**Background**

Molecular biology laboratories run DNA amplification in thermal cyclers from many makers. They need a disposable 96-well non-skirted PCR plate for 0.2 mL reactions that fits nearly all of these machines. It is filled by pipette, sealed, cycled about thirty times between 4 and 98 °C and used once. Afterwards the wells may be capped, and the plate divided for storage at −20 °C.

**Goals**

- 8 by 12 wells at the standard 9.00 mm pitch.
- At least 200 µL in each well below a cap plug 3 mm deep, with the liquid level visible from outside.
- Heat must reach the sample quickly: for 50 µL, the well wall may add a time constant of at most 6 s.
- Film or foil must seal every well separately.
- After a run, the plate lifts out by hand, held at both ends, with at most 15 N and no lasting crease.
- Ordinary scissors divide it into sections of 16, 32 or 48 wells. The plate and any section must show which way round they go.
- Mass at most 17 g, since it all becomes laboratory waste.
- Production cost at most €0.30, bagged.

**Constraints**

- Volume: 2,000,000 plates a year.
- Block pockets take a tube 6.0 mm across at 11 mm above its tip, tapering at 17° included below that. They clear the tip.
- Cycler lids need the sealing plane 20.2 to 20.7 mm above the tips. The lid presses with up to 300 N at 105 °C on a whole plate.
- Standard cap strips need a mouth bore of 5.46 ± 0.10 mm. A thumb presses with up to 40 N on one cap at room temperature.
- The outline stays within the standard 127.76 by 85.48 mm footprint.
- It withstands water, buffers, ethanol and dilute bleach, and one autoclave run at 121 °C, open and empty.
- Surfaces that touch the sample are free of DNA, RNA and nucleases.

# The design

**What the cycler fixes and what it leaves open**

The block settles the outside of each well: 6.0 mm across at 11 mm above the tip, then a 17° cone. The lid settles the height, and I take 20.5 mm. Caps settle the 5.46 mm mouth. What remains is the wall, the deck that ties the wells together, the seal and the way the plate divides.

Three loads matter. The lid's 300 N is 3.1 N a well when shared evenly. A thumb puts 40 N on one well. The third is lifting out: the cone's half angle is 8.5°, with a tangent of 0.1495. At an assumed friction of 0.2 the cones stay wedged, and drawing all 96 at once takes 300 × (0.2 − 0.1495) / (0.2 + 0.1495) = 43 N. That is far over 15 N, so the deck must bend and free a few columns at a time.

**One moulding, not a frame with wells**

Twelve strips of eight tubes in a frame would divide easily, but that makes thirteen pieces to mould and assemble. A rigid frame with wells moulded into it would stay flatter, but needs a second material and a second shot. The €0.30 aim speaks against both. The plate is one piece in one material.

That material is natural medical polypropylene. It bears the listed liquids, flows into thin walls and is translucent, which should show the level. Polystyrene softens near 100 °C, below the lid's temperature. Polycarbonate takes the heat, but its melt is stiffer in thin walls and it costs more.

**A wall thin enough for the sample to follow the block**

The cone and floor are 0.25 mm thick. With 50 µL in the well, about 54 mm² of cone is wetted. At 0.2 W/mK the wall resists with 23 K/W, and the sample stores 0.21 J/K, so the time constant is 4.8 s. A 0.4 mm wall gives about 7 s and fails.

The tip is a ball of 1.57 mm radius, tangent to the cone. Above the cone the neck needs no fast heat transfer, so its wall is thicker, from about 0.37 to 0.43 mm. It takes the cap's plug.

The thumb load sets the strength. At the foot of the cone the wall section is 2.25 mm², so 40 N gives 18 MPa even if all of it travels that far down. Polypropylene yields at about 32 MPa at room temperature. The lid's share gives 1.4 MPa there.

**Ninety-six separate seals**

Film could lie on a plain flat deck, but the lid's force would then spread over about 7,000 mm², or 0.04 MPa. Instead each mouth has a rim 7 mm across and 0.4 mm high, with a flat land 0.5 mm wide. The 96 lands total about 960 mm², and the lid presses them at 0.31 MPa. Nothing else on the deck reaches their plane.

A lead-in 0.2 mm wide and 0.5 mm deep guides caps and pipette tips into the bore.

**A deck that must bend but not fold**

The deck is 120 by 80 mm and 0.8 mm thick. It leaves 7 mm beyond the rims at the ends, for fingers, and 5 mm along the sides. A 1.5 mm deck would be stiffer, but brings the plate to about 18 g, over the limit.

Score lines guide the scissors between the rims, which stand 2 mm apart. Five run from edge to edge, one after every second column, and give the 16-, 32- and 48-well sections. Six shorter ones lie between the other columns and stop about 5 mm from each long edge, so the margins stay whole there.

Lifting sets their depth. When only the two middle columns still hold, each end pulls with 3.6 N at 51.5 mm from its column: about 185 N·mm. A score 0.15 mm deep leaves a 0.65 mm web, which folds fully at 32 × 80 × 0.65² / 4 = 270 N·mm at room temperature. A score 0.3 mm deep would fold at 160 N·mm, during the lift. The groove is round, 0.7 mm wide, with no sharp root.

**Showing the way round**

The two corners at the right end are cut by 4.5 mm; those at the left are rounded to 3 mm. A section from the middle has none of these corners, so each column also has a 1.5 mm hole in the front margin. Every section then shows its front edge.

**Filling and stripping two million a year**

Thermoforming has cheaper tools, but stretching sheet into wells 20 mm deep and 6 mm across leaves uneven walls and a poorly controlled bore. Injection moulding forms both faces. At 6,000 hours a year, a mould for one plate has 10.8 s a shot.

One central gate would sit almost 59 mm from the corner wells. I use 24 hot valve gates, each amid four wells and 6.4 mm from their centres. There is no runner to scrap or trim, which serves the cost aim. Each gate leaves a 1 mm pip, 0.3 mm high: 0.1 mm below the sealing plane and 2.3 mm clear of the rims. The pips lie on the short scores, so the long ones stay clear for scissors. A 0.3 mm bevel leads the melt from deck to neck.

The mould parts at the deck's underside, and everything pulls straight. The bore has 1° of draft, the neck 0.6°, the deck's edge 3° and the rims 10°. This lets the plate strip without release agent, which could contaminate samples. A stripper plate pushes on the rims and deck, then four pins push in the end margins, where they leave marks 4 mm across and 0.1 mm deep.

**From mould to bag**

There are no bought parts and nothing to assemble. Plates are moulded in a clean room, cooled flat, leak-tested at every well, stacked in tens and bagged.

**Check against the brief**

- Grid: met, 8 by 12 at 9.00 mm. Mould shrinkage must be proved on first parts.
- Block fit: met, 6.0 mm at 11 mm and 17°.
- Sealing plane: met, 20.5 mm, within 20.2 to 20.7 mm.
- Outline: met, 120 by 80 mm inside 127.76 by 85.48 mm.
- Cap bore: met, 5.46 mm just below the lead-in, where 5.36 to 5.56 mm is allowed. Draft narrows it to 5.37 mm at 3 mm deep, so cap fit is to be tested.
- Volume: met, about 270 µL below the plug for the 200 µL asked.
- Visible level: to be tested through the uncoloured wall.
- Heat: met for 50 µL, 4.8 s through the wall against at most 6 s. A 10 µL sample has 3.8 µL in the round tip, which the pocket does not touch, and takes about 5.8 s.
- Separate seals: one rim for each well; tightness is to be tested with film.
- Thumb load: met along the wall, 18 MPa against a yield of 32 MPa. The stretch of the neck by a tight plug is to be tested with the cap fit.
- Lid load: 1.4 MPa if evenly shared; creep at 105 °C is to be tested.
- Lifting force: to be tested. I estimate peaks of 7.4 N, two columns at a time.
- No crease: not met with a hot deck, to be tested with a cool one, and the weakest point. The skin of the middle web reaches about 33 MPa, just past yield, though the web does not fold at room temperature. Fresh from under the lid it does, once yield drops to 4 × 185 / (80 × 0.65²) = 22 MPa, near 60 °C. The ends may rise some 27 mm before the last columns let go. Before release the deck must be thicker than the 0.8 mm that the model still has, by an amount to be worked out from the cones' measured grip in the block and the yield of polypropylene hot from the lid. Each 0.1 mm adds about 0.6 g, so the 17 g limit allows just under 0.5 mm; whether that is enough is to be checked, and so is the lifting force, which a stiffer deck raises.
- Dividing: the long scores give the three sections; whether ordinary scissors pass the 2.2 mm between the bevels under the deck is to be tested.
- Orientation: met. The deck has no row letters or column numbers, so users count wells.
- Mass: met, 15.6 cm³ at 0.9 g/cm³ is 14 g.
- Temperatures and liquids: polypropylene bears the liquids. It turns brittle near 0 °C, so handling at −20 °C is to be tested, as is flatness after the autoclave.
- Cleanliness: to be tested by batch.
- Yearly volume: one mould suffices if the 10.8 s cycle holds, which is to be tested.
- Cost: not costed, so the €0.30 is not shown. One material, one shot and no trimming serve it. Material, machine time, the mould's share, leak test and bagging must be priced before release.

design.py (build123d, millimetres) builds the pieces and their assembly, and ends with product, the parts list, where each made piece names the folder of its shop programs. Its other words: order: each copy with the way it comes from, and how far; carries: the load of its use; yearly: how many are made in a year; spec: the ratings, loads, sizes and flows of such a product.

FILE: design.py
"""96-well non-skirted PCR plate, 0.2 mL: one thin-walled moulding in polypropylene."""

from math import cos, inf, radians, sin, tan

from build123d import *


# Well grid (ANSI/SLAS pitch)
COLUMNS, ROWS, PITCH = 12, 8, 9

# Deck; its row letters and column numbers are left off
LENGTH, WIDTH, DECK = 120, 80, 0.8
CORNER_R = 3  # the two corners at the left end
CORNER_CUT = 4.5  # the two at the right end, which show the way round
EDGE_DRAFT = 3

# Well outside: shoulder and cone of the standard 0.2 mL tube, which a cycler's block takes
HEIGHT = 20.5
SHOULDER_D, CONE_H, CONE_ANGLE = 6, 11, 17
RIM_D, RIM_H = 7, 0.4  # the film seals on the rim's flat top
NECK_DRAFT, RIM_DRAFT = 0.6, 10
ROOT = 0.3  # bevel that leads the melt from the deck into the neck

# Well inside: the bore takes the plugs of standard 8-cap strips
BORE_D = 5.46
BORE_DRAFT = 1
WALL = 0.25  # cone and floor
LEAD_W, LEAD_H = 0.2, 0.5  # lead-in for caps and tips

# Score lines between the columns; every second one runs from edge to edge
SCORE_W, SHORT_SCORE = 0.7, 70
SCORE_DEPTH = 0.15  # shallow and round, so that the deck flexes without a crease
SECTION = 2 * PITCH

# One index hole at the front of each column: a section that is cut off still shows its way round
INDEX_D, INDEX_Y = 1.5, -37.5
INDEX_DRAFT = 5

# Shallow round ejector marks in the end margins
PAD_D, PAD_X, PAD_Y = 4, 56, 27
PAD_DEPTH, PAD_DRAFT = 0.1, 10

# One hot gate amid each four wells, off the seals; it leaves a flat pip within the rims' height
GATES = (SECTION, SECTION, COLUMNS // 2, ROWS // 2)
GATE_D, PIP_H, PIP_DRAFT = 1, 0.3, 10

DECK_TOP = HEIGHT - RIM_H
DECK_UNDER = DECK_TOP - DECK
HALF_CONE = radians(CONE_ANGLE / 2)
TIP_R = (SHOULDER_D / 2 - CONE_H * tan(HALF_CONE)) * cos(HALF_CONE) / (1 - sin(HALF_CONE))
SCORE_R = SCORE_W**2 / (8 * SCORE_DEPTH) + SCORE_DEPTH / 2


def tip_point(radius):
    """Where a ball of this radius about the tip's centre runs into its cone."""
    return radius * cos(HALF_CONE), TIP_R - radius * sin(HALF_CONE)


def make_well():
    """One well with its rim, and the ring of deck that it hangs from."""
    draft, cone = tan(radians(BORE_DRAFT)), tan(HALF_CONE)
    neck_r = SHOULDER_D / 2 + (DECK_UNDER - CONE_H) * tan(radians(NECK_DRAFT))
    floor_r = TIP_R - WALL
    floor_x, floor_z = tip_point(floor_r)
    bore_z = HEIGHT - LEAD_H
    # The bore runs down until it meets the inside of the cone
    knee_z = floor_z + (BORE_D / 2 - floor_x - (bore_z - floor_z) * draft) / (cone - draft)
    with BuildPart() as well:
        with BuildSketch(Plane.XZ) as section:
            with BuildLine():
                RadiusArc((0, 0), tip_point(TIP_R), -TIP_R)
                Polyline(
                    tip_point(TIP_R),
                    (SHOULDER_D / 2, CONE_H),
                    (neck_r, DECK_UNDER),
                    (RIM_D / 2, DECK_UNDER),
                    (RIM_D / 2, DECK_TOP),
                    (RIM_D / 2 - RIM_H * tan(radians(RIM_DRAFT)), HEIGHT),
                    (BORE_D / 2 + LEAD_W, HEIGHT),
                    (BORE_D / 2, bore_z),
                    (floor_x + (knee_z - floor_z) * cone, knee_z),
                    (floor_x, floor_z),
                )
                RadiusArc((floor_x, floor_z), (0, WALL), floor_r)
                Line((0, WALL), (0, 0))
            make_face()
            chamfer(section.vertices().sort_by_distance((neck_r, DECK_UNDER, 0))[0], ROOT)
        revolve(axis=Axis.Z)
    return well.part


def make_score(length):
    """The round-ended rod that a score line is the print of."""
    with BuildPart() as score:
        with BuildSketch(Plane.XY.offset(DECK_TOP - SCORE_DEPTH + SCORE_R)):
            SlotOverall(length, 2 * SCORE_R, rotation=90)
            split(bisect_by=Plane.YZ)
        revolve(axis=Axis((0, 0, DECK_TOP - SCORE_DEPTH + SCORE_R), (0, 1, 0)))
    return score.part


def make_plate():
    well, long_score, short_score = make_well(), make_score(WIDTH + PITCH), make_score(SHORT_SCORE)
    top = Plane.XY.offset(DECK_TOP)
    with BuildPart() as plate:
        # Deck
        with BuildSketch(Plane.XY.offset(DECK_UNDER)) as outline:
            Rectangle(LENGTH, WIDTH)
            fillet(outline.vertices().group_by(Axis.X)[0], CORNER_R)
            chamfer(outline.vertices().group_by(Axis.X)[-1], CORNER_CUT)
        extrude(amount=DECK, taper=EDGE_DRAFT)

        # Score lines
        with GridLocations(SECTION, 0, COLUMNS // 2 - 1, 1):
            add(long_score, mode=Mode.SUBTRACT)
        with GridLocations(SECTION, 0, COLUMNS // 2, 1):
            add(short_score, mode=Mode.SUBTRACT)

        # Index holes
        with BuildSketch(top), Locations((0, INDEX_Y)), GridLocations(PITCH, 0, COLUMNS, 1):
            Circle(INDEX_D / 2)
        extrude(amount=-DECK, taper=INDEX_DRAFT, mode=Mode.SUBTRACT)

        # Gate pips
        with BuildSketch(top.offset(PIP_H)), GridLocations(*GATES):
            Circle(GATE_D / 2)
        extrude(amount=-(PIP_H + DECK / 2), taper=-PIP_DRAFT)

        # Ejector marks
        with BuildSketch(top):
            with GridLocations(2 * PAD_X, 2 * PAD_Y, 2, 2):
                Circle(PAD_D / 2)
        extrude(amount=-PAD_DEPTH, taper=PAD_DRAFT, mode=Mode.SUBTRACT)

        # Wells
        with GridLocations(PITCH, PITCH, COLUMNS, ROWS):
            Hole(RIM_D / 2, depth=HEIGHT)
            add(well)
    return plate.part


if __name__ == "__main__":
    plate = make_plate()
    assembly = Compound(children=[
        Location((0, 0, 0)) * plate,  # Plate-1
    ])

# Where a hand takes the plate, and where a closure bears on it
END_MARGIN = [-PAD_X, 0, DECK_TOP]
SIDE_MARGIN = [0, -WIDTH / 2, DECK_TOP]
FIRST_RIM = [-(COLUMNS - 1) * PITCH / 2 - (RIM_D + BORE_D) / 4, (ROWS - 1) * PITCH / 2, HEIGHT]
GRAMS, LIFT = 14, 30
WEIGHT = round(GRAMS * 9.81 / 1000, 2)
LID_FORCE = 300

# The lid leaves the cones wedged in the block, 43 N for all 96 together
FRICTION, MODULUS = 0.2, 1800  # PP on the block; MPa, of the deck as a plate
WEDGE = LID_FORCE * (FRICTION - tan(HALF_CONE)) / (FRICTION + tan(HALF_CONE))


def unseating():
    """Raised by both ends, the deck bends and frees two columns at a time: one peak for each pair."""
    pull, stiffness = WEDGE / COLUMNS, MODULUS * WIDTH * DECK**3 / 12
    lifts = [pull * (PAD_X - (k - 0.5) * PITCH) ** 3 / (3 * stiffness) for k in range(COLUMNS // 2, 0, -1)]
    curve = [[0, 0]]
    for lift, following in zip(lifts, [*lifts[1:], inf]):
        curve += [[lift, 2 * pull + WEIGHT], [lift + 0.2, 2 * pull * (lift + 0.2) / following + WEIGHT]]
    return [[round(mm, 2), round(newtons, 2)] for mm, newtons in curve] + [[LIFT, WEIGHT]]


def act(name, mate, at, by, curve, source="worked"):
    """One routine move against other ware; the curve is mm of travel against N."""
    return {"act": name, "mate": mate, "from": curve[0][0], "to": curve[-1][0], "grip": "Plate-1", "at": at,
            "by": by, "curve": curve, "source": source}


product = {
    "name": "96-well non-skirted PCR plate, 0.2 mL",
    "yearly": 2000000,
    "pieces": {"Plate": {"folder": "plate", "material": "PP medical", "finish": "clear"}},
    "order": [{"put": ["Plate-1"]}],
    # The heated lid bears on all 96 rims, each cone in its own pocket; given as one load
    "carries": [{"on": ["Plate-1"], "newtons": LID_FORCE}],
    "spec": {
        "size": [LENGTH, WIDTH, HEIGHT],
        "grams": GRAMS,
        "mates": [["Plate-1", "pitch 9"], ["Plate-1", "tube 0.2"]],
        "wetted": ["Plate-1"],
        "meets": ["water", "ethanol", "bleach", "autoclave"],
        "range_c": [-20, 121],  # 121 only once, open and empty, in the autoclave
        "celsius": [-20, 105],  # in use: from the freezer to the heated lid, for one run
        "acts": [
            act("lift", "bench", END_MARGIN, ["weight"], [[0, 0], [1, WEIGHT], [LIFT, WEIGHT]]),
            act("set in a rack", "tube 0.2 hole", END_MARGIN, ["weight"], [[0, -WEIGHT], [CONE_H, -WEIGHT]]),
            act("rub on the film", "sealing film", FIRST_RIM, ["adhesive", "drag of the applicator"],
                [[0, 0], [5, 6], [LENGTH, 6]], "estimated"),
            act("plate in nest", "tube 0.2 hole", END_MARGIN, ["the cones wedge in the block's pockets"],
                [[0, -WEIGHT], [CONE_H - 0.5, -WEIGHT], [CONE_H, 10]], "usual value"),
            act("heated lid clamp", "cycler lid", FIRST_RIM, ["the lid's springs, through rims, necks and cones"],
                [[0, 0], [0.3, 50], [1, LID_FORCE]], "usual value"),
            act("lift from the block by both ends", "tube 0.2 hole", END_MARGIN,
                ["friction of the wedged cones, two columns at a time", "bending of the deck"], unseating()),
            act("seal peel", "sealing film", FIRST_RIM, ["adhesive"],
                [[0, 0], [10, 12], [LENGTH - 10, 10], [LENGTH, 0]], "estimated"),
            # After the run the wells are capped for storage, and a section is cut off and opened
            act("strip cap", "8-cap strip", FIRST_RIM, ["one cap's plug, 0.1 tight in the bore"],
                [[0, 0], [LEAD_H, 15], [2.5, 28], [2.6, 40]]),
            act("cut off a section", "scissors", SIDE_MARGIN, ["shear of the web under a long score"],
                [[0, 0], [2, 16], [WIDTH - 2, 16], [WIDTH, 0]]),
            act("pull the cap strip off", "8-cap strip", FIRST_RIM, ["one cap's plug, 0.1 tight in the bore"],
                [[0, 0], [0.2, 25], [2.6 - LEAD_H, 10], [2.6, 0]]),
        ],
    },
}
